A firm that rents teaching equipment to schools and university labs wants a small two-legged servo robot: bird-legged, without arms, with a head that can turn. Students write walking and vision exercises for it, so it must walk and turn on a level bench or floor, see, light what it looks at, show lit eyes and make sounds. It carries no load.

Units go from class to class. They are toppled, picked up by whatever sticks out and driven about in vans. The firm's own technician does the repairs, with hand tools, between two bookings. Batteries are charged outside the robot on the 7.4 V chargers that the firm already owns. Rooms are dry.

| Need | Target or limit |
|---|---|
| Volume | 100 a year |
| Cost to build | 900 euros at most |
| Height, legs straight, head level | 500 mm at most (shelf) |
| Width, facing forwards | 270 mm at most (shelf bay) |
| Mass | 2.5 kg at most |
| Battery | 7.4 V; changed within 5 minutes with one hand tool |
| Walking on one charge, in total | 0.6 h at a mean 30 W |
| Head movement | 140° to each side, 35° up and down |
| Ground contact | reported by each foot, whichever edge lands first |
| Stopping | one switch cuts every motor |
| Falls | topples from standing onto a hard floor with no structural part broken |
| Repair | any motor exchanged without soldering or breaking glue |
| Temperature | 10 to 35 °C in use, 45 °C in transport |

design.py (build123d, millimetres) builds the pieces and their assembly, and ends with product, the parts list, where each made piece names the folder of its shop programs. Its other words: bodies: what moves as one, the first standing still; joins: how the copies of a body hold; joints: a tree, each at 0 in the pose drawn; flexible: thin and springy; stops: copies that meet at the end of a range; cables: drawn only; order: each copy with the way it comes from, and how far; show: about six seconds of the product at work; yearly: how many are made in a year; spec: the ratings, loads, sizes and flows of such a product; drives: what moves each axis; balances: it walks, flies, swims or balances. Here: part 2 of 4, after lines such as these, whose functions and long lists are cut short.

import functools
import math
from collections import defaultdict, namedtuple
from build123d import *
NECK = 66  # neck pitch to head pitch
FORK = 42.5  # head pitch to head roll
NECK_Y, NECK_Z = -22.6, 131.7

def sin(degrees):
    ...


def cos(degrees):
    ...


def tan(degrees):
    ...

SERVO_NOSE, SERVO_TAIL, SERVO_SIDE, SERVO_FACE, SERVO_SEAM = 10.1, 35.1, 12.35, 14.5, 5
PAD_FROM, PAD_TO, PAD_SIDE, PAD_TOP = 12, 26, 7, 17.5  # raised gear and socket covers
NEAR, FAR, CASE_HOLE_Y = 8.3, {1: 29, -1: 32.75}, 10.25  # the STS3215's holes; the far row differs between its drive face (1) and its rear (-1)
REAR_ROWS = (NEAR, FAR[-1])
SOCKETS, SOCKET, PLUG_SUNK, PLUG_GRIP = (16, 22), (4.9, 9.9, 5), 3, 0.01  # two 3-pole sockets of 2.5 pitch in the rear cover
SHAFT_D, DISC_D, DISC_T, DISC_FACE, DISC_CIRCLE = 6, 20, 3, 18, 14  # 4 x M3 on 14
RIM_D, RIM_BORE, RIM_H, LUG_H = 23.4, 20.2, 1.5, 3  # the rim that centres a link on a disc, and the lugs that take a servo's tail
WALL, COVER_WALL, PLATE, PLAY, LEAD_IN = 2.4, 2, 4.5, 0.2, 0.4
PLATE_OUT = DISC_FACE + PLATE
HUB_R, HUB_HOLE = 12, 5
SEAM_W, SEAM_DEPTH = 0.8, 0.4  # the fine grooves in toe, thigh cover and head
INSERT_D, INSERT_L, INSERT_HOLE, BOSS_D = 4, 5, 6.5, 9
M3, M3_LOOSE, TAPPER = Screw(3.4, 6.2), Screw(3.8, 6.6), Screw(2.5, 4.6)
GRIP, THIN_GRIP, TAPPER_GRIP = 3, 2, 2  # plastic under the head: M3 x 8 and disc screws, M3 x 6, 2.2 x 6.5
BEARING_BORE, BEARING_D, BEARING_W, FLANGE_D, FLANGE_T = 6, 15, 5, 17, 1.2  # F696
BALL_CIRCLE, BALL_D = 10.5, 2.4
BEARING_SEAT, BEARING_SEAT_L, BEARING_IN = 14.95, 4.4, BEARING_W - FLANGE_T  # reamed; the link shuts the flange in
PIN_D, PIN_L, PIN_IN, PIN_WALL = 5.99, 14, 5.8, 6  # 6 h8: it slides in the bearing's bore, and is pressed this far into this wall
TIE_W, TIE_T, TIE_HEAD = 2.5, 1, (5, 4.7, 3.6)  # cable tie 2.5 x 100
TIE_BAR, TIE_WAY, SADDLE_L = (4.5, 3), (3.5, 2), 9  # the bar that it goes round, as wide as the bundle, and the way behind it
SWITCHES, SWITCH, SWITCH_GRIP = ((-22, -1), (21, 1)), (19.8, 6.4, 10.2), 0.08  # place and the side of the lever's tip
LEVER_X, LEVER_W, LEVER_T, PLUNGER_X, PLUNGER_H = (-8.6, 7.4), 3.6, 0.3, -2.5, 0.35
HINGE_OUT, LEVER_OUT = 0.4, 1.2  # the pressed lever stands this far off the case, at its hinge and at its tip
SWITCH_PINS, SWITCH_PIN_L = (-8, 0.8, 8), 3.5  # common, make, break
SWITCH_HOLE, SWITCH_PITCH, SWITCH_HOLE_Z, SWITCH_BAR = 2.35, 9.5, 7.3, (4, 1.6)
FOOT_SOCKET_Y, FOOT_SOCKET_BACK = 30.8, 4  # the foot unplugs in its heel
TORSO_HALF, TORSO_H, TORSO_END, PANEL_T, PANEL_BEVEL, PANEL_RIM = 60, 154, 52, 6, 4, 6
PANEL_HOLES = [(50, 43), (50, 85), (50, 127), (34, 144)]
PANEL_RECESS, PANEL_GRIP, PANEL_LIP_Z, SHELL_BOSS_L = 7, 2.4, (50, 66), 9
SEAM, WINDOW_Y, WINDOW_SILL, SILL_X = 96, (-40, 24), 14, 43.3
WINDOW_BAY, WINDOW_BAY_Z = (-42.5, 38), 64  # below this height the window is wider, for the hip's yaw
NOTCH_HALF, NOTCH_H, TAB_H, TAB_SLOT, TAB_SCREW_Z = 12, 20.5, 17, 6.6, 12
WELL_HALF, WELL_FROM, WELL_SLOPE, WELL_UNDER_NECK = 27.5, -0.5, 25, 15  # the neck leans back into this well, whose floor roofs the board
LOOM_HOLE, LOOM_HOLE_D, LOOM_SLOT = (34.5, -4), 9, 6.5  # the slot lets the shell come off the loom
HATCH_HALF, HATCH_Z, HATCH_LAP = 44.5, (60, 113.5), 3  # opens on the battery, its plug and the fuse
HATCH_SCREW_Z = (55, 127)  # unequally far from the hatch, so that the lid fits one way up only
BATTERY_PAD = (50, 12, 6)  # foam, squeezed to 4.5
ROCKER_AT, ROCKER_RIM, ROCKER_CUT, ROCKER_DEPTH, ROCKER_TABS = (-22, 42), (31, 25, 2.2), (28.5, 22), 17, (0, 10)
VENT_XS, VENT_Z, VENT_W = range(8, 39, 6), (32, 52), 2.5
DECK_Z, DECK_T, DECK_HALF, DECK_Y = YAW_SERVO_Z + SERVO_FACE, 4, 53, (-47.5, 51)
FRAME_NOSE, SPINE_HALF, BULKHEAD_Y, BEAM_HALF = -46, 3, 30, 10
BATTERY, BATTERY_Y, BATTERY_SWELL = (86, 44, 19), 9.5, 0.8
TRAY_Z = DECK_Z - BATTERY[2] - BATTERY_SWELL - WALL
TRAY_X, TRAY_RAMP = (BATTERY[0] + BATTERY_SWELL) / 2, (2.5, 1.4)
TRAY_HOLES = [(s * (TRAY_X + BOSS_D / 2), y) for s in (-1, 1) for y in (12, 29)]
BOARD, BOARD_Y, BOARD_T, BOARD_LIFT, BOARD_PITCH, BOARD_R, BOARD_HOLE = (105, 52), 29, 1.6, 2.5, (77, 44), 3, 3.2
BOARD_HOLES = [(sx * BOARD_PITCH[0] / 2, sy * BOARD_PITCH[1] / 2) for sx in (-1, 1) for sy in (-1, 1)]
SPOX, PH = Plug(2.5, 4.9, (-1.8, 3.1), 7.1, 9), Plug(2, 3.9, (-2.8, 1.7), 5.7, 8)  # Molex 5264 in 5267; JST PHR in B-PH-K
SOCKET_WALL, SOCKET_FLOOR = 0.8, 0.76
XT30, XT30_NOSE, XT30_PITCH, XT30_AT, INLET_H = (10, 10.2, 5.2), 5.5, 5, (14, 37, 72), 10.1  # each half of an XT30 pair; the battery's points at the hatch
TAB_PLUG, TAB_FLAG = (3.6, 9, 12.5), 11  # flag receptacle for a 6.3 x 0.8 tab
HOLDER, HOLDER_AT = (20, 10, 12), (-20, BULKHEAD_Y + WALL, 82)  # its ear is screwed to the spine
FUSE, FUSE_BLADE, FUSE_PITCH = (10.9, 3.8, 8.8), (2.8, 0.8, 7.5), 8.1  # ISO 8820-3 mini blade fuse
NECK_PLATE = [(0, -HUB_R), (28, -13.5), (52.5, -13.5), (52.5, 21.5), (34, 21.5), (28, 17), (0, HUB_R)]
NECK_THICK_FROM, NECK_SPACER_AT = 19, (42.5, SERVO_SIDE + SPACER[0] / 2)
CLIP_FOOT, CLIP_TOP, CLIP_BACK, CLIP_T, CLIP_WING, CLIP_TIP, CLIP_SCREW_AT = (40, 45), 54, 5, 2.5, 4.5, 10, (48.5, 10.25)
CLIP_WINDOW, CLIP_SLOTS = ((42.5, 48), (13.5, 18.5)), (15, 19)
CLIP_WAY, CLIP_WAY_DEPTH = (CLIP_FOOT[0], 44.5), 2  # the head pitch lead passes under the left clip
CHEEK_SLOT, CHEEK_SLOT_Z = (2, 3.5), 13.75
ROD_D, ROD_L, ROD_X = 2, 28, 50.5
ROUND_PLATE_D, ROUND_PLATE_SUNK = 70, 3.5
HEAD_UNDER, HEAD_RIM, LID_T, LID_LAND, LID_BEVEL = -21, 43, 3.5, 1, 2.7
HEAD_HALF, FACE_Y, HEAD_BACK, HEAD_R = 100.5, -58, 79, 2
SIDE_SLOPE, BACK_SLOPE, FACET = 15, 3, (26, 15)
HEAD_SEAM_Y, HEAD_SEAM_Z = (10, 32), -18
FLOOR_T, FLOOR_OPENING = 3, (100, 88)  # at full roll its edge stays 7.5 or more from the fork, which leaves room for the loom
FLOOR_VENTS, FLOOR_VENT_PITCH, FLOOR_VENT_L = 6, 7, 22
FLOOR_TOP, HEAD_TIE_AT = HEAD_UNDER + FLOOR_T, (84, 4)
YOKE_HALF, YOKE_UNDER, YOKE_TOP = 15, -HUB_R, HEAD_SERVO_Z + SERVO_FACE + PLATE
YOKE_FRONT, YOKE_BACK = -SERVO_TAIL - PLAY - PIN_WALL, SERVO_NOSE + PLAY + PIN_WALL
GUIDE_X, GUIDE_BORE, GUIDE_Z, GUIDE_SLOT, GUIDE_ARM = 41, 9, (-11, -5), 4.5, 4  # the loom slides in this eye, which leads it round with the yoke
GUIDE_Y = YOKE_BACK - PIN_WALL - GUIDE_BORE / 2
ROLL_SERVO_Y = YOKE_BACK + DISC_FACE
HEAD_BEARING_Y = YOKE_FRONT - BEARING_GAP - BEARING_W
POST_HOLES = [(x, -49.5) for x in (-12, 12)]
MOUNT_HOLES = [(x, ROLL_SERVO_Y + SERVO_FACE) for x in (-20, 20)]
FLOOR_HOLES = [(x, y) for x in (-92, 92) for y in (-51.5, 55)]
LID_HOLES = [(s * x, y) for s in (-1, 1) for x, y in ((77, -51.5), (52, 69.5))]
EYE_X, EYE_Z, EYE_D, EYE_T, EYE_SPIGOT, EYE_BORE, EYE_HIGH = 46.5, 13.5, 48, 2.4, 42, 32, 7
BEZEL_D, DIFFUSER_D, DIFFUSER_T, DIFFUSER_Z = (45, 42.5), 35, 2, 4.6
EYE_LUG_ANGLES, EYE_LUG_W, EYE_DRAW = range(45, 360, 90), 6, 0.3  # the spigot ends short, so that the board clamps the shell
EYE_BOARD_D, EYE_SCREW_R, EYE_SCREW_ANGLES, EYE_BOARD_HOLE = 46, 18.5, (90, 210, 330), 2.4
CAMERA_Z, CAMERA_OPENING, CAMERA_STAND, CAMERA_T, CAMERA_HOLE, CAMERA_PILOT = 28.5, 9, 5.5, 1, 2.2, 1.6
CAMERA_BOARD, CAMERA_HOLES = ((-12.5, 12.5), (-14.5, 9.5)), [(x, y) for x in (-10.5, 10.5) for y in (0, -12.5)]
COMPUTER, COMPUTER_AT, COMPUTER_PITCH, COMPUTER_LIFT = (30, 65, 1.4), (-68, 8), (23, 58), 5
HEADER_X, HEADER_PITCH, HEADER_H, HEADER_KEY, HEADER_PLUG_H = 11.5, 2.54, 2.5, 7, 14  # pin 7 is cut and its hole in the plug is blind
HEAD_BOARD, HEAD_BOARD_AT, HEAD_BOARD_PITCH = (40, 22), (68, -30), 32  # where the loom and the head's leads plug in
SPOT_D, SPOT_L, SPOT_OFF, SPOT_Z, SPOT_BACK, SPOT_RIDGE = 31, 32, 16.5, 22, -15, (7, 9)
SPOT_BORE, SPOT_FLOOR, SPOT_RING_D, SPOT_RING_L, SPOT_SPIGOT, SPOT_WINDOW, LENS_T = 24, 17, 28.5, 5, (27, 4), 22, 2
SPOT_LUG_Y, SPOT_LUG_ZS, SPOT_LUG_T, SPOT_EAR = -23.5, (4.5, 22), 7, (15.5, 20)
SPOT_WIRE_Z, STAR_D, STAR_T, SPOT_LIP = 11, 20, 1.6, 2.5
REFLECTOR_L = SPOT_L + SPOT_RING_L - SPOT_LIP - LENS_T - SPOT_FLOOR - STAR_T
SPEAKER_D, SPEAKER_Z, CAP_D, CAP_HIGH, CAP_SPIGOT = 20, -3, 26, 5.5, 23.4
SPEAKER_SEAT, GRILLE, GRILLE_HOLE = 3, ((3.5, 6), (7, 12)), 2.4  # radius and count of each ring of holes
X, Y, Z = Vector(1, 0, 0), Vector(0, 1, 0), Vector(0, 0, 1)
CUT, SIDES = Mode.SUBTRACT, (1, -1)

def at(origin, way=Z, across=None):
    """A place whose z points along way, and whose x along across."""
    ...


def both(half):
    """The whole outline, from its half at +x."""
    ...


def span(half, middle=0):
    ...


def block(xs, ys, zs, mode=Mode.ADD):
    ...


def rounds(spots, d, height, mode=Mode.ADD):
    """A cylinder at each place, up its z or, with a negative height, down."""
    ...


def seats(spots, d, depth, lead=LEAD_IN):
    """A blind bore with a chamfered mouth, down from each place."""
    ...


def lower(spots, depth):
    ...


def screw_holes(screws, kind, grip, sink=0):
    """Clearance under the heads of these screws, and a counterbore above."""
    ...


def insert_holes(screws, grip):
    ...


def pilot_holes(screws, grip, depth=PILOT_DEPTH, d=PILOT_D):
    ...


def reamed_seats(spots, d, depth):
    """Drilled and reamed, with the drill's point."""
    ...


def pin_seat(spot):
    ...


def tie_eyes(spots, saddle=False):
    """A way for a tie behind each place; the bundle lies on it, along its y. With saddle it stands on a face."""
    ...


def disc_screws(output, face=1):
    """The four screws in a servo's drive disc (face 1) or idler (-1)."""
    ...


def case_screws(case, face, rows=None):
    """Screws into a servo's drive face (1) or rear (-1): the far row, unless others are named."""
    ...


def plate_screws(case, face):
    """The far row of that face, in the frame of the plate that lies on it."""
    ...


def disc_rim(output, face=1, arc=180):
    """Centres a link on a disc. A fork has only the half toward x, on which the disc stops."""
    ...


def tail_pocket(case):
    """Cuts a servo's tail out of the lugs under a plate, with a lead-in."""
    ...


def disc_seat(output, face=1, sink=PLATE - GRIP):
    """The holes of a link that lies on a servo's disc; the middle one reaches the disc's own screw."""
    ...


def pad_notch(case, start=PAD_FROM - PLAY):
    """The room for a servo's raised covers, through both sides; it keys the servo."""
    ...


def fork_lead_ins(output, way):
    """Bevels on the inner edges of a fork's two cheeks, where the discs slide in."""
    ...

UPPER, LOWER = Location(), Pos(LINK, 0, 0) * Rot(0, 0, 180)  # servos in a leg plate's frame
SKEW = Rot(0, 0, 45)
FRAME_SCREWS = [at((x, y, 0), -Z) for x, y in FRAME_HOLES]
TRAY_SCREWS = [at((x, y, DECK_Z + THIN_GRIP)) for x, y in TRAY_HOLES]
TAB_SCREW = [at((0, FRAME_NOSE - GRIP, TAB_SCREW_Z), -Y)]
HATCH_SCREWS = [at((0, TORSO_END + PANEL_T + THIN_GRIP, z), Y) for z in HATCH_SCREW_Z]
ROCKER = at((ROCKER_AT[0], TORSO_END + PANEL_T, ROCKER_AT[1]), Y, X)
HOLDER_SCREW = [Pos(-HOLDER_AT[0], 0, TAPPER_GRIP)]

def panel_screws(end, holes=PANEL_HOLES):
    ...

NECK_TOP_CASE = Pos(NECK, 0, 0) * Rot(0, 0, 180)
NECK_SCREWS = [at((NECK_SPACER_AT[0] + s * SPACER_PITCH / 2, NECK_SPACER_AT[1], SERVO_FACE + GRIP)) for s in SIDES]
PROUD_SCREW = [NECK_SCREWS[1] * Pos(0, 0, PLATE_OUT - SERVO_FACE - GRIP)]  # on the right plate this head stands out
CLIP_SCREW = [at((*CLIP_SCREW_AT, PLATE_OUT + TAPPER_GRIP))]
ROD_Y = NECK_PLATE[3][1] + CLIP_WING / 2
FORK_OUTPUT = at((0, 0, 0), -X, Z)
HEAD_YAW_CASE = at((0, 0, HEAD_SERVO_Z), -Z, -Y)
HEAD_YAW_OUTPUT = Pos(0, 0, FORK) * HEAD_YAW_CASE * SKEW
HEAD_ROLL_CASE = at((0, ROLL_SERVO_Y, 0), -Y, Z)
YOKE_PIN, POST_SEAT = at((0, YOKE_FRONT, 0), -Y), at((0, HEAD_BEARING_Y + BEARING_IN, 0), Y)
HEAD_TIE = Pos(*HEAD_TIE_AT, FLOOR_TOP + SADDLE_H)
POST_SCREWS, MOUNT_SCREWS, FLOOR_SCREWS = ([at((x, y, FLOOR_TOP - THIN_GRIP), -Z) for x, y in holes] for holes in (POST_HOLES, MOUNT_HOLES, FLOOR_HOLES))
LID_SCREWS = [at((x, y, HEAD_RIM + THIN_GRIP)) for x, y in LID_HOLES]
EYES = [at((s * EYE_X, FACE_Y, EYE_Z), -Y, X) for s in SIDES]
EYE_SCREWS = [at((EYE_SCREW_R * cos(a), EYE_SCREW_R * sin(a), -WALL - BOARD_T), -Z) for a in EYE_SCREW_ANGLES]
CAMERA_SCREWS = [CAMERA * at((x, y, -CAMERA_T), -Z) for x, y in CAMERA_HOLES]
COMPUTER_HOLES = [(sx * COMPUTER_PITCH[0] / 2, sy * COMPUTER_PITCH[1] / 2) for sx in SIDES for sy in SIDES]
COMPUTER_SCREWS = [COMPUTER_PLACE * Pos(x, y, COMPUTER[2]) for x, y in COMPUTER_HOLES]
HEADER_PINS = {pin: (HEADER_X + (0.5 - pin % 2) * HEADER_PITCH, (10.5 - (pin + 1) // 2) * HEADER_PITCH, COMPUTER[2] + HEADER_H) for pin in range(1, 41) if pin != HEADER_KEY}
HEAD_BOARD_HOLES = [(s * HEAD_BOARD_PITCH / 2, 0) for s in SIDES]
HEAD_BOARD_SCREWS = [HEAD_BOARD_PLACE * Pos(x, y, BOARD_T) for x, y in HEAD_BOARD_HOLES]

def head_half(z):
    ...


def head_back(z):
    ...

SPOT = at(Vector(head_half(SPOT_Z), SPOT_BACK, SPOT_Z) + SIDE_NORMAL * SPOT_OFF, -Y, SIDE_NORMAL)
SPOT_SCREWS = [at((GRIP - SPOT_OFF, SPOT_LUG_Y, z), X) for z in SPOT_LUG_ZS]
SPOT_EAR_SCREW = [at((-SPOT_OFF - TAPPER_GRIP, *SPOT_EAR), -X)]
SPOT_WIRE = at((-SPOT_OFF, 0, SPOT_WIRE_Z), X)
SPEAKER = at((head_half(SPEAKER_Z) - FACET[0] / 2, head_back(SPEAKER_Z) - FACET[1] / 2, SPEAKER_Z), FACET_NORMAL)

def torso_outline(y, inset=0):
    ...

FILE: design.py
def make_battery_tray():
    front, posts_end = BATTERY_Y, TRAY_HOLES[-1][1] + BOSS_D / 2
    with BuildPart() as tray:
        block(span(TRAY_X + WALL), (front - WALL, posts_end), (TRAY_Z, DECK_Z))
        block(span(TRAY_X), (posts_end, DECK_Y[1]), (TRAY_Z, TRAY_Z + WALL))
        rounds([(x, y, TRAY_Z) for x, y in TRAY_HOLES], BOSS_D, DECK_Z - TRAY_Z)
        block(span(TRAY_X), (front, DECK_Y[1]), (TRAY_Z + WALL, DECK_Z), CUT)
        with BuildSketch(Plane.YZ):  # leads the battery in
            with Locations((DECK_Y[1], TRAY_Z + WALL)):
                Polygon((0, 0), (-TRAY_RAMP[0], 0), (0, -TRAY_RAMP[1]), align=None)
        extrude(amount=TRAY_X, both=True, mode=CUT)
        with Locations((0, DECK_Y[1], TRAY_Z)):  # for a finger
            Cylinder(9, 3 * WALL, mode=CUT)
        insert_holes(TRAY_SCREWS, THIN_GRIP)
    return tray.part


def make_main_board():
    with BuildPart() as board:
        with BuildSketch():
            RectangleRounded(*BOARD, BOARD_R)
            with Locations(*BOARD_HOLES):
                Circle(BOARD_HOLE / 2, mode=CUT)
        extrude(amount=BOARD_T)
    return board.part


# ================================================================ torso shell
def shell_tube():
    with BuildPart() as tube:
        extrude(torso_outline(0), amount=TORSO_END, both=True)
        extrude(torso_outline(0, WALL), amount=TORSO_END, both=True, mode=CUT)
    return tube.part


def shell_bosses(holes, webs):
    """Bosses for the panel screws at both ends, each webbed to the wall."""
    with BuildPart() as bosses:
        for end in SIDES:
            with BuildSketch(Plane.XZ.offset(end * (TORSO_END - SHELL_BOSS_L / 2))):
                for (x, z), web in zip(holes, webs):
                    for s in SIDES:
                        with Locations((s * x, z)):
                            Circle(BOSS_D / 2)
                            Polygon(*[(s * u, v) for u, v in web], align=None)
            extrude(amount=SHELL_BOSS_L / 2, both=True)
        extrude(torso_outline(0, 1), amount=TORSO_END, both=True, mode=Mode.INTERSECT)
    return bosses.part


def make_lower_shell():
    web = [(0, 4.5), (12, 4.5), (12, -18.4), (-3.2, -3.2)]
    with BuildPart() as shell:
        add(shell_tube())
        block(span(TORSO_HALF), span(TORSO_END), (SEAM, TORSO_H), CUT)
        add(shell_bosses(PANEL_HOLES[:2], [web, web]))
        (front, rear), (bay_front, bay_rear) = WINDOW_Y, WINDOW_BAY
        with BuildSketch(Plane.YZ):  # the hip windows
            Polygon((front, SEAM), (bay_front, WINDOW_BAY_Z), (bay_front, WINDOW_SILL), (bay_rear, WINDOW_SILL), (bay_rear, WINDOW_BAY_Z - bay_rear + rear), (rear, WINDOW_BAY_Z), (rear, SEAM), align=None)
        extrude(amount=TORSO_HALF, both=True, mode=CUT)
        for s in SIDES:  # blunts the sills
            block((s * SILL_X, s * TORSO_HALF), WINDOW_BAY, (0, WINDOW_SILL), CUT)
        block(span(NOTCH_HALF), (-TORSO_END, FRAME_NOSE + PLAY), (0, WALL), CUT)
        screw_holes(FRAME_SCREWS, M3, WALL)
        for end in SIDES:
            insert_holes(panel_screws(end, PANEL_HOLES[:2]), PANEL_GRIP)
    return shell.part


def well_floor(y):
    return NECK_Z + (y - NECK_Y) * tan(WELL_SLOPE) - WELL_UNDER_NECK / cos(WELL_SLOPE)


def make_upper_shell():
    webs = [[(0, -4.5), (12, -4.5), (12, 18.4), (-3.2, 3.2)], [(-4.5, 0), (-4.5, 12), (14, 12), (3.2, -3.2)]]
    with BuildPart() as shell:
        add(shell_tube())
        block(span(TORSO_HALF), span(TORSO_END), (0, SEAM), CUT)
        add(shell_bosses(PANEL_HOLES[2:], webs))
        with BuildSketch(Plane.YZ):
            Polygon(*[(y, well_floor(y) - WALL) for y in (WELL_FROM, TORSO_END)], (TORSO_END, TORSO_H), (WELL_FROM, TORSO_H), align=None)
        extrude(amount=WELL_HALF + COVER_WALL, both=True)
        with BuildSketch(Plane.YZ):
            land = TORSO_END - WALL  # the floor ends level, so that its edge is blunt
            Polygon(*[(y, well_floor(y)) for y in (-TORSO_END, land)], (TORSO_END, well_floor(land)), (TORSO_END, TORSO_H), (-TORSO_END, TORSO_H), align=None)
        extrude(amount=WELL_HALF, both=True, mode=CUT)
        seats([Pos(*LOOM_HOLE, TORSO_H)], LOOM_HOLE_D, 6, 0.8)
        block((WELL_HALF, LOOM_HOLE[0]), span(LOOM_SLOT / 2, LOOM_HOLE[1]), (TORSO_H - WALL, TORSO_H), CUT)
        for end in SIDES:
            insert_holes(panel_screws(end, PANEL_HOLES[2:]), PANEL_GRIP)
    return shell.part


def panel(end):
    """What front and back plates share: a bevelled octagon, pocketed inside, on eight sunk screws and two lips."""
    screws = panel_screws(end)
    with BuildPart() as plate:
        extrude(torso_outline(end * TORSO_END), amount=PANEL_T, dir=Y * end)
        chamfer(plate.faces().sort_by(Axis.Y)[-1 if end > 0 else 0].edges(), PANEL_BEVEL)
        extrude(torso_outline(end * TORSO_END, PANEL_RIM), amount=PANEL_T - WALL, dir=Y * end, mode=CUT)
        rounds(lower(screws, PANEL_GRIP), PANEL_RECESS + 4, PANEL_T - 1)
        for s in SIDES:
            inside = TORSO_HALF - WALL - PLAY
            block((s * inside, s * (inside - 2)), (end * TORSO_END, end * (TORSO_END - 2)), PANEL_LIP_Z)
        screw_holes(screws, M3, PANEL_GRIP)
        seats(lower(screws, PANEL_GRIP - PANEL_T), PANEL_RECESS, PANEL_T - PANEL_GRIP)
    return plate.part


def make_front_plate():
    with BuildPart() as plate:
        add(panel(-1))
        block(span(NOTCH_HALF + WALL), (-TORSO_END, -TORSO_END - PANEL_T + 1), (PANEL_RIM - 1, NOTCH_H + WALL))
        block(span(NOTCH_HALF), (-TORSO_END, -TORSO_END - PANEL_T), (0, NOTCH_H), CUT)
        bevel = (TORSO_HALF - PANEL_BEVEL / 2, PANEL_BEVEL / 2 - TORSO_END - PANEL_T)
        with Locations(*[at((s * bevel[0], bevel[1], z), (s, -1, 0)) for s in SIDES for _, z in PANEL_HOLES[1:3]]):  # dimples in the bevel
            Cone(0.6, 1.6, 0.6, align=(Align.CENTER, Align.CENTER, Align.MAX), mode=CUT)
    return plate.part


def make_back_plate():
    # with the battery hatch, the main switch and vents
    ys = (TORSO_END, TORSO_END + PANEL_T)
    with BuildPart() as plate:
        add(panel(1))
        rounds(lower(HATCH_SCREWS, THIN_GRIP), BOSS_D, -PANEL_T)
        block(span(HATCH_HALF), ys, HATCH_Z, CUT)
        with Locations(ROCKER):
            block(span(ROCKER_CUT[0] / 2 + 0.1), span(ROCKER_CUT[1] / 2), (-PANEL_T, 0), CUT)
        with BuildSketch(Plane.XZ.offset(-ys[1])):
            with Locations(*[(x, sum(VENT_Z) / 2) for x in VENT_XS]):
                SlotOverall(VENT_Z[1] - VENT_Z[0], VENT_W, rotation=90)
        extrude(amount=PANEL_T, mode=CUT)
        insert_holes(HATCH_SCREWS, THIN_GRIP)
    return plate.part


def make_battery_lid():
    face, middle = TORSO_END + PANEL_T, sum(HATCH_Z) / 2
    with BuildPart() as lid:
        with BuildSketch(Plane.XZ.offset(-face)):
            with Locations((0, middle)):
                RectangleRounded(2 * (HATCH_HALF + 1.5), HATCH_Z[1] - HATCH_Z[0] + 2 * HATCH_LAP, 3)
            with Locations((0, sum(HATCH_SCREW_Z) / 2)):
                SlotCenterToCenter(HATCH_SCREW_Z[1] - HATCH_SCREW_Z[0], 12, rotation=90)
        extrude(amount=-THIN_GRIP)
        for s in SIDES:
            block((s * (HATCH_HALF - 0.3), s * (HATCH_HALF - 2.3)), (face - 2, face), (HATCH_Z[0] + 0.3, HATCH_Z[1] - 0.3))
        screw_holes(HATCH_SCREWS, M3, THIN_GRIP)
    return lid.part


def make_battery_pad():
    """On the lid; it presses the battery against the front of the tray."""
    with BuildPart() as pad:
        with BuildSketch():
            RectangleRounded(*BATTERY_PAD[:2], 3)
        extrude(amount=BATTERY_PAD[2])
    return pad.part


def make_belly_tab():
    nose = -TORSO_END - PANEL_T - 0.6
    with BuildPart() as tab:
        with BuildSketch(Plane.YZ) as side:
            Polygon((FRAME_NOSE, 0), (nose, 0), (nose, 8), (nose + 6, TAB_H), (FRAME_NOSE, TAB_H), align=None)
            fillet(side.vertices().group_by(Axis.X)[0], 4)
        extrude(amount=NOTCH_HALF - 0.3, both=True)
        block(span(TAB_SLOT / 2), (nose, FRAME_NOSE - GRIP), (TAB_SCREW_Z - M3.recess / 2, TAB_H), CUT)
        screw_holes(TAB_SCREW, M3, GRIP)
    return tab.part


# ================================================================ neck
def neck_plate(face):
    """For the head pitch servo's drive face (1) or rear (-1)."""
    tail = NECK - SERVO_TAIL - PLAY / 2
    with BuildPart() as plate:
        with BuildSketch(Plane.XY.offset(SERVO_FACE)) as outline:
            Polygon(*NECK_PLATE, align=None)
            fillet(outline.vertices().group_by(Axis.X)[-1], 2)
            Circle(HUB_R)
        extrude(amount=PLATE_OUT - SERVO_FACE)
        block((-HUB_R, NECK_THICK_FROM), span(2 * HUB_R), (SERVO_FACE, DISC_FACE), CUT)
        block((tail - LUG_H, tail), span(HUB_R), (SERVO_FACE - LUG_H, SERVO_FACE))  # a bar along the servo's tail
        tail_pocket(NECK_TOP_CASE)
        pad_notch(NECK_TOP_CASE)
        fork_lead_ins(UPPER, Pos(-HUB_R, 0, 0))
        disc_seat(SKEW)
        disc_rim(UPPER)
        screw_holes(plate_screws(NECK_TOP_CASE, face), TAPPER, TAPPER_GRIP, 2 * PLATE)
        screw_holes(NECK_SCREWS[:1], M3, GRIP, 6)
        screw_holes(PROUD_SCREW, M3, PLATE_OUT - SERVO_FACE)
        pilot_holes(CLIP_SCREW, TAPPER_GRIP)
    return plate.part


def make_left_neck_plate():
    front, floor = NECK_PLATE[3][1], PLATE_OUT - CLIP_WAY_DEPTH
    with BuildPart() as plate:
        add(neck_plate(-1))
        screw_holes(NECK_SCREWS[1:], M3, GRIP, 6)
        with BuildSketch(Plane.YZ.offset(CLIP_WAY[0])):  # the way for the lead, round the front edge
            Polygon((0, floor), (front - 3, floor), (front, floor - 3), (front, PLATE_OUT), (0, PLATE_OUT), align=None)
        extrude(amount=CLIP_WAY[1] - CLIP_WAY[0], mode=CUT)
    return plate.part


def make_right_neck_plate():
    body = neck_plate(1)
    with BuildPart() as plate:
        add(mirror(body, about=Plane.XY, mode=Mode.PRIVATE))
    return plate.part


def clip_body(foot):
    """Wraps a plate's upper front corner from this height on, and takes one end of the rod."""
    front, out = NECK_PLATE[3][1], PLATE_OUT + CLIP_T
    with BuildPart() as clip:
        with BuildSketch(Plane.YZ.offset(foot)) as section:
            Polygon((CLIP_BACK, PLATE_OUT), (front, PLATE_OUT), (front, CLIP_TIP), (front + CLIP_WING, CLIP_TIP), (front + CLIP_WING, out), (CLIP_BACK, out), align=None)
            fillet(section.vertices().group_by(Axis.X)[-1].sort_by(Axis.Y)[-1], 4)
        extrude(amount=CLIP_TOP - foot)
        chamfer(clip.faces().sort_by(Axis.X)[-1].edges().filter_by(lambda edge: edge.center().Y > front + 2 and edge.center().Z > CLIP_TIP or edge.center().Z > out - 0.1), 1)
        seats([at((ROD_X, ROD_Y, CLIP_TIP), -Z)], ROD_D + PLAY, ROD_L / 2 - CLIP_TIP + PLAY, 0.3)
        screw_holes(CLIP_SCREW, TAPPER, TAPPER_GRIP, CLIP_T - TAPPER_GRIP)
    return clip.part


def make_left_neck_clip():
    """Holds the head pitch lead in the plate's groove, and lets it out below its wing."""
    front = NECK_PLATE[3][1]
    with BuildPart() as clip:
        add(clip_body(CLIP_FOOT[0]))
        block(CLIP_WINDOW[0], (front, front + CLIP_WING), CLIP_WINDOW[1], CUT)
        block(CLIP_WAY, (front, front + CLIP_WAY_DEPTH), (CLIP_TIP, PLATE_OUT), CUT)
        with BuildSketch(Plane.XY.offset(PLATE_OUT)):
            with Locations(*[(sum(CLIP_WINDOW[0]) / 2 + 1, y) for y in CLIP_SLOTS]):
                SlotOverall(8, 1.8, rotation=-15)
        extrude(amount=CLIP_T, mode=CUT)
    return clip.part


def make_right_neck_clip():
    body = clip_body(CLIP_FOOT[1])
    with BuildPart() as clip:
        add(mirror(body, about=Plane.XY, mode=Mode.PRIVATE))
    return clip.part


def make_neck_fork():
    """Two cheeks on the head pitch discs, and the round plate on the yaw disc."""
    top = FORK + HEAD_UNDER + ROUND_PLATE_SUNK
    with BuildPart() as fork:
        with BuildSketch(Plane.YZ):
            Circle(HUB_R)
            Polygon(*both([(HUB_R, 0), (HUB_R, top - 1)]), align=None)
        extrude(amount=PLATE_OUT, both=True)
        block(span(DISC_FACE), span(HUB_R), (-HUB_R, top), CUT)
        rounds([(0, 0, top)], ROUND_PLATE_D, -PLATE)
        chamfer(fork.edges().filter_by(GeomType.CIRCLE).filter_by(lambda e: e.radius > HUB_R + 1), 0.8)
        fork_lead_ins(FORK_OUTPUT, Pos(-HUB_R, 0, 0))
        for face in SIDES:
            disc_seat(FORK_OUTPUT * SKEW, face)
            disc_rim(FORK_OUTPUT, face)
        block(span(PLATE_OUT), span(CHEEK_SLOT[0] / 2), span(CHEEK_SLOT[1] / 2, CHEEK_SLOT_Z), CUT)
        disc_seat(HEAD_YAW_OUTPUT)
    return fork.part


# ================================================================ head
def make_head_yoke():
    # holds the yaw servo; the roll disc is on its back, the roll pin in its front
    output = HEAD_ROLL_CASE * SKEW
    with BuildPart() as yoke:
        with BuildSketch(Plane.XZ.offset(-YOKE_FRONT)):
            Polygon(*both([(8, YOKE_UNDER), (YOKE_HALF, YOKE_UNDER + 7), (YOKE_HALF, YOKE_TOP)]), align=None)
        extrude(amount=YOKE_FRONT - YOKE_BACK)
        block(span(YOKE_HALF), (YOKE_FRONT + PIN_WALL, YOKE_BACK - PIN_WALL), (YOKE_UNDER, YOKE_TOP - PLATE), CUT)
        under, top = GUIDE_Z
        with BuildSketch(Plane.XZ.offset(PIN_WALL - YOKE_BACK)):  # the arm that carries the loom's guide
            Polygon((YOKE_HALF - 6, under), (GUIDE_X, under), (GUIDE_X, top), (YOKE_HALF, YOKE_TOP), (YOKE_HALF - 6, YOKE_TOP), align=None)
        extrude(amount=-GUIDE_ARM)
        with Locations((GUIDE_X, GUIDE_Y, under)):
            rounds([(0, 0, 0)], GUIDE_BORE + 2 * WALL, top - under)
            seats([Pos(0, 0, top - under), at((0, 0, 0), -Z)], GUIDE_BORE, top - under, 0.8)
            block((0, GUIDE_BORE), span(GUIDE_SLOT / 2), (0, top - under), CUT)  # the loom is pressed in sideways
        pad_notch(HEAD_YAW_CASE)
        rounds([(0, 0, YOKE_TOP)], SHAFT_D + 2 * PLAY, -PLATE, CUT)
        screw_holes(case_screws(HEAD_YAW_CASE, -1, REAR_ROWS), TAPPER, TAPPER_GRIP, PLATE - TAPPER_GRIP)
        disc_seat(output, 1, PIN_WALL - GRIP)
        disc_rim(output, 1, 360)
        rounds(lower(disc_screws(output), YOKE_FRONT - YOKE_BACK + GRIP), 4, -PIN_WALL, CUT)  # for the driver
        pin_seat(YOKE_PIN)
    return yoke.part


def make_roll_mount():
    # stands on the head's floor and holds the roll servo
    face, half = ROLL_SERVO_Y + SERVO_FACE, SERVO_SIDE + PLAY
    with BuildPart() as mount:
        with BuildSketch(Plane.XZ.offset(-face)):
            Polygon(*both([(MOUNT_HOLES[1][0], FLOOR_TOP), (MOUNT_HOLES[1][0], FLOOR_TOP + 8), (half + WALL, 10), (half + WALL, SERVO_TAIL + 2)]), align=None)
        extrude(amount=-PLATE)
        for s in SIDES:
            with BuildSketch(Plane.YZ.offset(s * (half + WALL / 2))):
                Polygon((face, FLOOR_TOP), (face - 5, FLOOR_TOP), (face - 16, -4), (face - 16, SERVO_TAIL + 2), (face, SERVO_TAIL + 2), align=None)
            extrude(amount=WALL / 2, both=True)
        rounds([(x, y, FLOOR_TOP) for x, y in MOUNT_HOLES], BOSS_D, 8)
        pad_notch(HEAD_ROLL_CASE)
        rounds([at((0, face, 0), Y)], SHAFT_D + 2 * PLAY, PLATE, CUT)
        screw_holes(case_screws(HEAD_ROLL_CASE, -1, REAR_ROWS), TAPPER, TAPPER_GRIP, PLATE - TAPPER_GRIP)
        insert_holes(MOUNT_SCREWS, THIN_GRIP)
    return mount.part


def make_bearing_post():
    # stands on the head's floor and holds the roll bearing
    face, (x, y) = HEAD_BEARING_Y + BEARING_IN, POST_HOLES[1]
    with BuildPart() as post:
        with BuildSketch(Plane.XZ.offset(-face)):
            Circle(BEARING_D / 2 + 3)
            Polygon(*both([(x + BOSS_D / 2, FLOOR_TOP), (x + BOSS_D / 2, FLOOR_TOP + 8), (BEARING_D / 2 + 2, 4)]), align=None)
        extrude(amount=face - y + BOSS_D / 2)
        block(span(x + BOSS_D / 2), (y + BOSS_D / 2, face), (FLOOR_TOP, FLOOR_TOP + 7), CUT)
        reamed_seats([POST_SEAT], BEARING_SEAT, BEARING_SEAT_L)
        insert_holes(POST_SCREWS, THIN_GRIP)
    return post.part


def head_plan(z, inset=0, level=None):
    """The head's outline at height z, drawn at that height or at level."""
    half, back = head_half(z), head_back(z)
    with BuildSketch(Plane.XY.offset(z if level is None else level)) as plan:
        Polygon(*both([(half, FACE_Y), (half, back - FACET[1]), (half - FACET[0], back)]), align=None)
        if inset:
            offset(amount=-inset, kind=Kind.INTERSECTION)
        fillet(plan.vertices(), HEAD_R)
    return plan.sketch


@functools.cache
def head_body(inset):
    with BuildPart() as body:
        loft([head_plan(HEAD_UNDER, inset), head_plan(HEAD_RIM, inset)], ruled=True)
    return body.part

def make_head_shell():
    lugs = [SPOT * screw for screw in SPOT_SCREWS]
    with BuildPart() as posts:
        rounds([(x, y, FLOOR_TOP) for x, y in FLOOR_HOLES], BOSS_D, 50)
        rounds([(x, y, HEAD_RIM) for x, y in LID_HOLES], BOSS_D + 1, -8)
        rounds(lower(lugs, GRIP), BOSS_D, -INSERT_HOLE - 1)
        rounds(lower(CAMERA_SCREWS, CAMERA_T), 5.5, -CAMERA_STAND - 1)
        add(head_body(1), mode=Mode.INTERSECT)
    with BuildPart() as shell:
        add(head_body(0))
        add(head_body(WALL), mode=CUT)
        add(posts.part)
        rounds(EYES, EYE_SPIGOT + 2 * PLAY, -WALL, CUT)
        seats([at((0, FACE_Y, CAMERA_Z), -Y)], CAMERA_OPENING - 1, WALL, 0.6)
        for s in SIDES:
            with BuildSketch(Plane.XZ.offset(-HEAD_SEAM_Y[1])), Locations((s * head_half(HEAD_SEAM_Z), HEAD_SEAM_Z)):  # a seam low on each side
                Polygon((-s * SEAM_DEPTH, 0), (s * SEAM_DEPTH, 2 * SEAM_W), (s * SEAM_DEPTH, -SEAM_W * 1.5), align=None)
            extrude(amount=HEAD_SEAM_Y[1] - HEAD_SEAM_Y[0], dir=-Y, mode=CUT)
        rounds([SPEAKER], CAP_SPIGOT + 2 * PLAY, -WALL - 1, CUT)
        rounds([SPOT * SPOT_WIRE], 8, -WALL - 1, CUT)  # passes the spotlight's plug
        screw_holes([SPOT * screw for screw in SPOT_EAR_SCREW], TAPPER, TAPPER_GRIP, 1)
        pilot_holes(CAMERA_SCREWS, CAMERA_T, d=CAMERA_PILOT)
        insert_holes(FLOOR_SCREWS + LID_SCREWS, THIN_GRIP)
        insert_holes(lugs, GRIP)
    return shell.part


def make_head_lid():
    with BuildPart() as lid:
        loft([head_plan(HEAD_RIM), head_plan(HEAD_RIM + LID_LAND), head_plan(HEAD_RIM, LID_BEVEL, HEAD_RIM + LID_T)], ruled=True)
        extrude(head_plan(HEAD_RIM, WALL + 0.3), amount=-3)  # the skirt that locates it
        extrude(head_plan(HEAD_RIM, WALL + 2.3, HEAD_RIM + LID_T - COVER_WALL), amount=-8, mode=CUT)
        rounds(lower(LID_SCREWS, THIN_GRIP), BOSS_D + 1, LID_T - 1.5)
        rounds(lower(LID_SCREWS, THIN_GRIP), BOSS_D + 2, -4, CUT)
        rounds([SPOT * screw for screw in SPOT_EAR_SCREW], 6, 4, CUT)
        screw_holes(LID_SCREWS, M3_LOOSE, THIN_GRIP, LID_T - THIN_GRIP)
    return lid.part


def make_head_floor():
    with BuildPart() as floor:
        extrude(head_plan(FLOOR_TOP, WALL + 0.3, HEAD_UNDER), amount=FLOOR_T)
        with BuildSketch(Plane.XY.offset(HEAD_UNDER)):
            SlotOverall(*FLOOR_OPENING)
        extrude(amount=FLOOR_T, mode=CUT)
        chamfer([edge for face in floor.faces().filter_by(Axis.Z) for edge in face.inner_wires()[0].edges()], 0.8)
        rounds(lower(COMPUTER_SCREWS, COMPUTER[2]) + lower(HEAD_BOARD_SCREWS, BOARD_T), 5.5, -COMPUTER_LIFT)
        with BuildSketch(Plane.XY.offset(HEAD_UNDER)):  # air for the computer and the lamps
            with Locations(*[(s * COMPUTER_AT[0], COMPUTER_AT[1]) for s in SIDES]):
                with GridLocations(0, FLOOR_VENT_PITCH, 1, FLOOR_VENTS):
                    SlotOverall(FLOOR_VENT_L, VENT_W)
        extrude(amount=FLOOR_T, mode=CUT)
        screw_holes(FLOOR_SCREWS, M3_LOOSE, THIN_GRIP, FLOOR_T - THIN_GRIP)
        screw_holes(POST_SCREWS + MOUNT_SCREWS, M3, THIN_GRIP, FLOOR_T - THIN_GRIP)
        pilot_holes(COMPUTER_SCREWS, COMPUTER[2])
        pilot_holes(HEAD_BOARD_SCREWS, BOARD_T)
        tie_eyes([HEAD_TIE], saddle=True)
    return floor.part


def make_head_board():
    with BuildPart() as board:
        with BuildSketch():
            RectangleRounded(*HEAD_BOARD, BOARD_R)
            with Locations(*HEAD_BOARD_HOLES):
                Circle(EYE_BOARD_HOLE / 2, mode=CUT)
        extrude(amount=BOARD_T)
    return board.part


def make_eye_bezel():
    with BuildPart() as bezel:
        with BuildSketch(Plane.XZ):
            end = EYE_DRAW - WALL
            Polygon((EYE_BORE / 2, end), (EYE_SPIGOT / 2 - LEAD_IN, end), (EYE_SPIGOT / 2, end + LEAD_IN), (EYE_SPIGOT / 2, EYE_T), (BEZEL_D[0] / 2, EYE_T), (BEZEL_D[0] / 2, EYE_T + 1.5),
                    (BEZEL_D[1] / 2, EYE_HIGH - 1), (BEZEL_D[1] / 2 - 1, EYE_HIGH), (DIFFUSER_D / 2 + PLAY, EYE_HIGH), (DIFFUSER_D / 2 + PLAY, DIFFUSER_Z), (EYE_BORE / 2, DIFFUSER_Z), align=None)
        revolve(axis=Axis.Z)
        for angle in EYE_LUG_ANGLES:  # lugs over the accent ring
            with BuildSketch(Plane(Rot(0, 0, angle) * Rot(90, 0, 0))):
                Polygon((BEZEL_D[1] / 2 - 1, EYE_T), (EYE_D / 2, EYE_T), (EYE_D / 2, EYE_T + 2), (BEZEL_D[1] / 2 + 0.5, EYE_HIGH - 0.6), (BEZEL_D[1] / 2 - 1, EYE_HIGH - 0.6), align=None)
            extrude(amount=EYE_LUG_W / 2, both=True)
        pilot_holes(EYE_SCREWS, BOARD_T, 5.6)
    return bezel.part


def make_accent_ring():
    with BuildPart() as ring:
        rounds([(0, 0, 0)], EYE_D, EYE_T)
        rounds([(0, 0, 0)], EYE_SPIGOT + 2 * PLAY, EYE_T, CUT)
    return ring.part


def make_diffuser():
    with BuildPart() as disc:
        rounds([(0, 0, 0)], DIFFUSER_D, DIFFUSER_T)
    return disc.part


def make_eye_board():
    with BuildPart() as board:
        rounds([(0, 0, 0)], EYE_BOARD_D, BOARD_T)
        rounds([(EYE_SCREW_R * cos(a), EYE_SCREW_R * sin(a), 0) for a in EYE_SCREW_ANGLES], EYE_BOARD_HOLE, BOARD_T, CUT)
    return board.part


def make_spot_housing():
    wall, r = -SPOT_OFF, SPOT_D / 2
    with BuildPart() as housing:
        with BuildSketch():
            Circle(r)
            with BuildLine():  # the saddle, which sweeps from the barrel into the lugs
                saddle = Polyline((r * cos(-95), r * sin(-95)), (r * cos(130), r * sin(130)), (wall, 9), (wall, SPOT_LUG_Y + 4), (wall + SPOT_LUG_T, SPOT_LUG_Y + 4))
                RadiusArc(saddle @ 1, saddle @ 0, 9)
            make_face()
        extrude(amount=SPOT_L)
        with BuildSketch(Plane.YZ.offset(wall)):  # two lugs below, an ear above
            for z in SPOT_LUG_ZS:
                with Locations((SPOT_LUG_Y + 5, z)):
                    SlotCenterToCenter(10, BOSS_D)
            with Locations((SPOT_EAR[0] - 5, SPOT_EAR[1])):
                SlotCenterToCenter(10, 8)
        extrude(amount=SPOT_LUG_T)
        with BuildSketch(Plane.YZ):  # a ridge on top, at the front
            Polygon((r - 1, SPOT_L - SPOT_RIDGE[1] - 3), (r + 2, SPOT_L - SPOT_RIDGE[1]), (r + 2, SPOT_L - 1), (r - 1, SPOT_L - 1), align=None)
        extrude(amount=SPOT_RIDGE[0] / 2, both=True)
        horn = at((-1, r - 2.5, 5), Vector(cos(5), sin(5), 0))  # a stub on top, thickened at its root against knocks
        with Locations(horn):
            Cone(3.25, 2, 15, align=(Align.CENTER, Align.CENTER, Align.MIN))
        with Locations(horn * Pos(0, 0, 15)):
            Sphere(2.5)
        rounds([(0, 0, SPOT_L)], SPOT_BORE, SPOT_FLOOR - SPOT_L, CUT)
        seats([at((0, 0, SPOT_L))], SPOT_SPIGOT[0] + PLAY, SPOT_SPIGOT[1])
        rounds([SPOT_WIRE], 5, 8, CUT)
        rounds([(wall + 8, 0, SPOT_WIRE_Z - 2.5)], 6, SPOT_FLOOR, CUT)
        screw_holes(SPOT_SCREWS, M3, GRIP, 10)
        pilot_holes(SPOT_EAR_SCREW, TAPPER_GRIP, SPOT_LUG_T)
    return housing.part


def make_spot_ring():
    with BuildPart() as ring:
        with BuildSketch(Plane.XZ):
            lip = SPOT_RING_L - SPOT_LIP
            Polygon((SPOT_BORE / 2, 0.3 - SPOT_SPIGOT[1]), (SPOT_SPIGOT[0] / 2, 0.3 - SPOT_SPIGOT[1]), (SPOT_SPIGOT[0] / 2, 0), (SPOT_RING_D / 2, 0), (SPOT_RING_D / 2, SPOT_RING_L - 1),
                    (SPOT_RING_D / 2 - 1, SPOT_RING_L), (SPOT_WINDOW / 2 + 0.6, SPOT_RING_L), (SPOT_WINDOW / 2, SPOT_RING_L - 0.6), (SPOT_WINDOW / 2, lip), (SPOT_BORE / 2, lip), align=None)
        revolve(axis=Axis.Z)
    return ring.part


def make_spot_lens():
    with BuildPart() as lens:
        rounds([(0, 0, 0)], SPOT_BORE - 2 * PLAY, LENS_T)
    return lens.part


def make_speaker_cap():
    with BuildPart() as cap:
        rounds([(0, 0, 0)], CAP_D, CAP_HIGH)
        chamfer(cap.edges().group_by(Axis.Z)[-1], 1.5)
        rounds([(0, 0, 0)], CAP_SPIGOT, -WALL)
        rounds([(0, 0, -WALL)], SPEAKER_D + 2 * PLAY, WALL + SPEAKER_SEAT, CUT)
        rounds([(0, 0, 0)], SPEAKER_D - 3, CAP_HIGH - 1.5, CUT)
        rounds([(0, 0, 0)] + [(r * cos(a), r * sin(a), 0) for r, count in GRILLE for a in range(0, 360, 360 // count)], GRILLE_HOLE, CAP_HIGH, CUT)
    return cap.part


# ================================================================ bought pieces
def make_servo_case():
    with BuildPart() as case:
        with BuildSketch():
            with Locations(((SERVO_TAIL - SERVO_NOSE) / 2, 0)):
                RectangleRounded(SERVO_NOSE + SERVO_TAIL, 2 * SERVO_SIDE, 2)
        extrude(amount=SERVO_FACE, both=True)
        chamfer(case.faces().filter_by(Axis.Z).edges(), 0.5)
        for z in span(SERVO_SEAM):  # seams of the three-part case
            with BuildSketch(Plane.XY.offset(z)):
                with Locations(((SERVO_TAIL - SERVO_NOSE) / 2, 0)):
                    Rectangle(SERVO_NOSE + SERVO_TAIL + 1, 2 * SERVO_SIDE + 1)
                    RectangleRounded(SERVO_NOSE + SERVO_TAIL - 0.6, 2 * SERVO_SIDE - 0.6, 2, mode=CUT)
            extrude(amount=0.2, both=True, mode=CUT)
        block((PAD_FROM, PAD_TO), span(PAD_SIDE), span(PAD_TOP))
        rounds([(0, 0, -PAD_TOP)], SHAFT_D, PAD_TOP)
        rounds([(0, 0, 0)], 9, DISC_FACE - DISC_T, Mode.ADD)
        rounds([(0, 0, 5)], SHAFT_D, DISC_FACE, CUT)
        for x in SOCKETS:
            block(span(SOCKET[0] / 2, x), span(SOCKET[1] / 2), (-PAD_TOP, SOCKET[2] + PLUG_SUNK - PAD_TOP), CUT)
        for face in SIDES:
            pilot_holes(case_screws(UPPER, face, (NEAR, FAR[face])), TAPPER_GRIP)
    return case.part


def servo_disc(z):
    rounds([(0, 0, z)], DISC_D, DISC_T)
    rounds([Rot(0, 0, a) * Pos(DISC_CIRCLE / 2, 0, z) for a in range(0, 360, 90)], 3, DISC_T, CUT)


def make_servo_output():
    """The 25-tooth output shaft with its drive disc and centre screw."""
    with BuildPart() as output:
        servo_disc(DISC_FACE - DISC_T)
        rounds([(0, 0, 5.2)], SHAFT_D - 0.1, DISC_FACE - DISC_T - 5.2)
        rounds([(0, 0, DISC_FACE)], 6.4, -1.8, CUT)
        rounds([(0, 0, DISC_FACE - 1.8)], 5.4, 1.5)
    return output.part


def make_servo_idler():
    with BuildPart() as idler:
        servo_disc(-DISC_FACE)
        rounds([(0, 0, -DISC_FACE)], SHAFT_D + 0.1, DISC_T, CUT)
    return idler.part


def make_servo_plug():
    with BuildPart() as plug:
        block(span(SOCKET[0] / 2), span(SOCKET[1] / 2 + PLUG_GRIP), (0, SOCKET[2]))
        block((SOCKET[0] / 2 - 0.8, SOCKET[0] / 2), span(1.5), (0, SOCKET[2]), CUT)  # key
    return plug.part


def plug_outline(family, poles, z, inset=0):
    low, high = family.across
    with BuildSketch(Plane.XY.offset(z)) as outline:
        with Locations((0, (low + high) / 2)):
            Rectangle((poles - 1) * family.pitch + family.wider - 2 * inset, high - low - 2 * inset)
    return outline.sketch


def make_board_plug(family, poles):
    with BuildPart() as plug:
        extrude(plug_outline(family, poles, SOCKET_FLOOR, SOCKET_WALL), amount=family.rim - SOCKET_FLOOR)
        if family is SPOX:  # key
            chamfer(plug.edges().filter_by(Axis.Z).group_by(Axis.X)[-1].sort_by(Axis.Y)[0], 0.7)
        extrude(plug_outline(family, poles, family.rim), amount=family.height - family.rim)
        rounds([((k - (poles - 1) / 2) * family.pitch, 0, 0) for k in range(poles)], 0.5 * family.pitch, family.height, CUT)
    return plug.part


def make_foot_socket():
    with BuildPart() as socket:
        extrude(plug_outline(PH, 3, -FOOT_SOCKET_BACK), amount=FOOT_SOCKET_BACK + PH.rim)
        extrude(plug_outline(PH, 3, SOCKET_FLOOR, SOCKET_WALL + PLUG_GRIP), amount=PH.rim, mode=CUT)
    return socket.part


def make_computer_plug():
    """On pins 1 to 10 of the header."""
    pins = [spot for pin, spot in HEADER_PINS.items() if pin <= 10]
    with BuildPart() as plug:
        with Locations((HEADER_X, *HEADER_PINS[5][1:])):
            block(span(HEADER_PITCH), span(2.5 * HEADER_PITCH - 0.1), (0, HEADER_PLUG_H))
        with Locations(*pins):
            block(span(0.32 - PLUG_GRIP), span(0.32), (0, 7), CUT)
    return plug.part


def make_tab_plug():
    thick, wide, long = TAB_PLUG
    with BuildPart() as plug:
        block(span(thick / 2), span(wide / 2), (-long, 0))
        rounds([at((0, 0, thick / 2 - long + 0.2), -Y)], thick - 0.2, TAB_FLAG)
        block(span(0.4 - PLUG_GRIP), span(3.15), (-9, 0), CUT)
    return plug.part


def screw_socket(top, across):
    with BuildSketch(Plane.XY.offset(top)) as hexagon:
        RegularPolygon(across / 2, 6, major_radius=False)
    return hexagon.sketch


def make_button_screw(length):
    with BuildPart() as screw:
        with BuildSketch(Plane.XZ):
            with BuildLine():
                Polyline((1.3, 1.65), (0, 1.65), (0, -length), (1.2, -length), (1.5, 0.3 - length), (1.5, 0), (2.85, 0), (2.85, 0.3))
                RadiusArc((2.85, 0.3), (1.3, 1.65), -3)
            make_face()
        revolve(axis=Axis.Z)
        extrude(screw_socket(1.65, 2), amount=-1.1, mode=CUT)
    return screw.part


def make_cap_screw(length):
    with BuildPart() as screw:
        rounds([(0, 0, 0)], 5.5, 3)
        rounds([(0, 0, 0)], 3, -length)
        chamfer(screw.edges().group_by(Axis.Z)[-1] + screw.edges().group_by(Axis.Z)[0], 0.3)
        extrude(screw_socket(3, 2.5), amount=-1.6, mode=CUT)
    return screw.part


def make_tapping_screw(d, length):
    head, high = 0.95 * d, 0.83 * d
    with BuildPart() as screw:
        with BuildSketch(Plane.XZ):
            Polygon((0, -length), (0.2, -length), (d / 2, 0.8 * d - length), (d / 2, 0), (head, 0), (head, 0.48 * d), (0.64 * d, high), (0, high), align=None)
        revolve(axis=Axis.Z)
        block(span(d / 2), span(0.25), (high - 1, high), CUT)
        block(span(0.25), span(d / 2), (high - 1, high), CUT)
    return screw.part


def make_tube(outside, bore, length):
    with BuildPart() as tube:
        rounds([(0, 0, 0)], outside, length)
        rounds([(0, 0, 0)], bore, length, CUT)
    return tube.part


def make_outer_ring():
    with BuildPart() as ring:
        rounds([(0, 0, 0)], BEARING_D, BEARING_W)
        chamfer(ring.edges().group_by(Axis.Z)[0], 0.2)
        rounds([(0, 0, BEARING_W)], FLANGE_D, -FLANGE_T)
        rounds([(0, 0, 0)], BALL_CIRCLE + 0.5, BEARING_W, CUT)
        with Locations((0, 0, BEARING_W / 2)):
            Torus(BALL_CIRCLE / 2, BALL_D / 2 + 0.03, mode=CUT)
    return ring.part


def make_inner_ring():
    with BuildPart() as ring:
        rounds([(0, 0, 0)], BALL_CIRCLE - 1.6, BEARING_W)
        with Locations((0, 0, BEARING_W / 2)):
            Torus(BALL_CIRCLE / 2, BALL_D / 2)
        rounds([(0, 0, 0)], BEARING_BORE, BEARING_W, CUT)
    return ring.part


def make_cable_tie():
    """Closed round a bar and the bundle on it, its tail cut off."""
    r = TIE_BAR[0] / 2
    with BuildPart() as tie:
        with BuildSketch(Plane.XZ):
            for grow, mode in ((TIE_T, Mode.ADD), (0, CUT)):
                with Locations((0, r)):
                    Circle(r + grow, mode=mode)
                    Rectangle(2 * (r + grow), r + TIE_BAR[1] + grow, align=(Align.CENTER, Align.MAX), mode=mode)
        extrude(amount=TIE_W / 2, both=True)
        block(span(TIE_HEAD[0] / 2), span(TIE_HEAD[1] / 2), (2 * r, 2 * r + TIE_HEAD[2]))
    return tie.part


def make_dowel(d, length):
    with BuildPart() as pin:
        rounds([(0, 0, 0)], d, length)
        chamfer(pin.edges().filter_by(GeomType.CIRCLE), d / 10)
    return pin.part


def make_foot_switch_pins():
    with BuildPart() as pins:
        for x in SWITCH_PINS:
            block(span(0.25, x), span(0.6), (SWITCH[2] - 1, SWITCH[2] + SWITCH_PIN_L))
        block((SWITCH_PINS[0], SWITCH_PINS[-1]), span(0.6), (SWITCH[2] - 1, SWITCH[2] - 0.5))
    return pins.part


def make_foot_switch_lever():
    # drawn pressed, as the robot stands
    hinge, tip = LEVER_X
    with BuildPart() as lever:
        with BuildSketch(Plane.XZ):
            Polygon((hinge, -HINGE_OUT), (tip, -LEVER_OUT), (tip, LEVER_T - LEVER_OUT), (hinge, LEVER_T - HINGE_OUT), align=None)
        extrude(amount=LEVER_W / 2, both=True)
        block((hinge, hinge + LEVER_T), span(LEVER_W / 2), (-HINGE_OUT, 0))
    return lever.part


def make_foot_switch():
    with BuildPart() as case:
        block(span(SWITCH[0] / 2), span(SWITCH[1] / 2), (0, SWITCH[2]))
        chamfer(case.edges().filter_by(Axis.Y), 0.4)
        rounds([(PLUNGER_X, 0, 0)], 2, -PLUNGER_H)
        rounds([at((s * SWITCH_PITCH / 2, -SWITCH[1] / 2, SWITCH_HOLE_Z), Y) for s in SIDES], SWITCH_HOLE, SWITCH[1], CUT)
        add(make_foot_switch_pins(), mode=CUT)
    return case.part


def make_battery():
    with BuildPart() as pack:
        block(span(BATTERY[0] / 2), (0, BATTERY[1]), (0, BATTERY[2]))
        fillet(pack.edges(), 2)
        for zs in ((0, 0.4), (BATTERY[2] - 0.4, BATTERY[2])):  # the sleeve lies below the end caps
            block(span(BATTERY[0] / 2 - 10), (5, BATTERY[1] - 5), zs, CUT)
    return pack.part


def xt30_section(inset):
    with BuildSketch(Plane.YZ) as section:
        Rectangle(XT30[1] - 2 * inset, XT30[2] - 2 * inset)
        chamfer(section.vertices().group_by(Axis.X)[-1], 1.2)  # key
    return section.sketch


def make_battery_socket():
    with BuildPart() as socket:
        extrude(xt30_section(0), amount=-XT30[0])
        extrude(xt30_section(0.7), amount=-XT30_NOSE, mode=CUT)
    return socket.part


def make_battery_plug():
    with BuildPart() as plug:
        extrude(xt30_section(0), amount=XT30[0])
        extrude(xt30_section(0.7 - PLUG_GRIP), amount=-XT30_NOSE)
    return plug.part


def make_inlet_plug():
    with BuildPart() as plug:
        extrude(xt30_section(0), amount=XT30[0])
    return plug.part


def make_fuse_holder():
    length, width, height = HOLDER
    with BuildPart() as holder:
        block(span(length / 2), span(width / 2), (0, height))
        fillet(holder.edges().filter_by(Axis.Z), 2)
        with BuildSketch():  # the ear
            SlotCenterPoint((0, 0), (-HOLDER_AT[0], 0), 7)
            Rectangle(2 * length + 7, width, align=(Align.MAX, Align.CENTER), mode=CUT)
        extrude(amount=TAPPER_GRIP)
        screw_holes(HOLDER_SCREW, TAPPER, TAPPER_GRIP)
        for s in SIDES:
            block(span(FUSE_BLADE[0] / 2, s * FUSE_PITCH / 2), span(FUSE_BLADE[1] / 2 - PLUG_GRIP), (height - FUSE_BLADE[2] - 0.5, height), CUT)
    return holder.part


def make_fuse():
    with BuildPart() as fuse:
        block(span(FUSE[0] / 2), span(FUSE[1] / 2), (0, FUSE[2]))
        for s in SIDES:
            block(span(FUSE_BLADE[0] / 2, s * FUSE_PITCH / 2), span(FUSE_BLADE[1] / 2), (-FUSE_BLADE[2], 0))
    return fuse.part


def make_main_switch():
    (length, width, rim), (cut_l, cut_w) = ROCKER_RIM, ROCKER_CUT
    with BuildPart() as housing:
        block(span(length / 2), span(width / 2), (0, rim))
        fillet(housing.edges().filter_by(Axis.Z), 1)
        block(span(cut_l / 2 - 0.15), span(cut_w / 2 - 0.15), (-ROCKER_DEPTH, 0))
        with BuildSketch(Plane.XZ):  # snap wedges
            Polygon((cut_l / 2 - 0.2, -WALL), (cut_l / 2 + 0.6, -WALL - 0.3), (cut_l / 2 - 0.2, -11), align=None)
            mirror(about=Plane.YZ)
        extrude(amount=5, both=True)
        with BuildSketch(Plane.XZ):  # the rocker, on
            Polygon((-12, rim), (-12, rim + 4), (0, rim + 1), (12, rim + 0.6), (12, rim), align=None)
        extrude(amount=9, both=True)
        for x in ROCKER_TABS:
            block(span(0.4, x), span(3.15), (-ROCKER_DEPTH - 9, -ROCKER_DEPTH))
    return housing.part


def make_camera():
    with BuildPart() as camera:
        block(*CAMERA_BOARD, (-CAMERA_T, 0))
        block(span(4.25), span(4.25), (0, 4))
        rounds([(0, 0, 0)], 7, CAMERA_STAND + WALL - 1)
        rounds([(0, 0, CAMERA_STAND + WALL - 1)], 3, -0.6, CUT)
        block(span(7), (-14.5, -10), (-CAMERA_T - 2, -CAMERA_T))  # socket of the flat cable
        rounds([(x, y, 0) for x, y in CAMERA_HOLES], CAMERA_HOLE, -CAMERA_T, CUT)
    return camera.part


def make_computer():
    width, length, t = COMPUTER
    with BuildPart() as computer:
        with BuildSketch():
            RectangleRounded(width, length, 3)
            with Locations(*COMPUTER_HOLES):
                Circle(2.75 / 2, mode=CUT)
        extrude(amount=t)
        block((-7, 8), (-6, 9), (t, t + 1.2))  # processor
        block((-6, 6), (-22, -10), (t, t + 1.6))  # radio
        block((-6, 6), (17, 29), (t, t + 1.4))  # card slot
        block(span(HEADER_PITCH, HEADER_X), span(10 * HEADER_PITCH), (t, t + HEADER_H))  # 40-pin header
        with Locations(*HEADER_PINS.values()):
            block(span(0.32), span(0.32), (0, 6))
        block(span(8), (-length / 2, 4 - length / 2), (t, t + 1.2))  # camera socket
        for y in (-21.5, -9, 20):
            block((-width / 2, 5 - width / 2), span(4, y), (t, t + 2.8))  # USB and video
    return computer.part


def make_spot_led():
    with BuildPart() as star:
        with BuildSketch():
            RegularPolygon(STAR_D / 2, 6, rotation=30)
        extrude(amount=STAR_T)
        rounds([(0, 0, STAR_T)], 6, 2.5)
        with Locations((0, 0, STAR_T + 2.5)):
            Sphere(2.4)
    return star.part


def make_reflector():
    r = SPOT_BORE / 2 - PLAY
    with BuildPart() as cup:
        with BuildSketch(Plane.XZ):
            with BuildLine():
                Polyline((r - 0.9, REFLECTOR_L), (r, REFLECTOR_L), (r, REFLECTOR_L - 1.5))
                RadiusArc((r, REFLECTOR_L - 1.5), (5, 0), 28)
                Line((5, 0), (3.5, 0))
                RadiusArc((3.5, 0), (r - 0.9, REFLECTOR_L), -28)
            make_face()
        revolve(axis=Axis.Z)
    return cup.part


def make_speaker():
    with BuildPart() as speaker:
        rounds([(0, 0, 0)], SPEAKER_D, -2.2)
        rounds([(0, 0, 0)], 10, -4)
        with Locations((0, 0, 0)):
            Cone(3, SPEAKER_D / 2 - 2, 1.4, align=(Align.CENTER, Align.CENTER, Align.MAX), mode=CUT)
    return speaker.part


# ================================================================ laying out the copies, and the steps that put them there
places, bodies, joins, joints, stops, drives = defaultdict(list), {"trunk": []}, [], [], [], []
servos = {}
DISC_SCREW = "Disc screw, nylon patch"
STALL, SPEED = 1.9, 300  # N m and degrees a second at 7.4 V, after the servo's 345 : 1
RATED = 0.63  # the maker gives only the stall torque; this is a third of it


def fit(piece, body, *spots):
    """Copies of a piece on a body; gives their names."""
    names = []
    for spot in spots:
        places[piece].append(spot)
        names.append(f"{piece}-{len(places[piece])}")
    bodies.setdefault(body, []).extend(names)
    return names


def xyz(vector):
    return [round(v, 5) for v in vector]


def point(frame, *local):
    return xyz((frame * Pos(*local)).position)


def heading(frame, local=Z):
    return xyz((frame * Pos(local)).position - frame.position)


def put(names, frame=None, local=Z, travel=60):
    return {"put": names} if frame is None else {"put": names, "from": heading(frame, local), "travel": travel}


def group(name, steps):
    return {"group": name, "steps": steps}


def driven(piece, body, frame, screws, travel=12):
    """One step: these screws, all from one side."""
    return put(fit(piece, body, *[frame * screw for screw in screws]), frame * screws[0], Z, travel)


def melted(host, body, frame, screws, grip):
    """One step: the inserts that these screws go into."""
    step = driven("Insert", body, frame, lower(screws, grip), 8)
    joins.extend([name, host[0], "press"] for name in step["put"])
    return step


def joined(names, host, how):
    joins.extend([name, host[0], how] for name in names)
    return names


def tied(host, body, *spots):
    # threaded at this step, and drawn tight once the leads are laid
    return {"put": joined(fit("Cable tie", body, *spots), host, "tie"), "in_place": "threaded"}
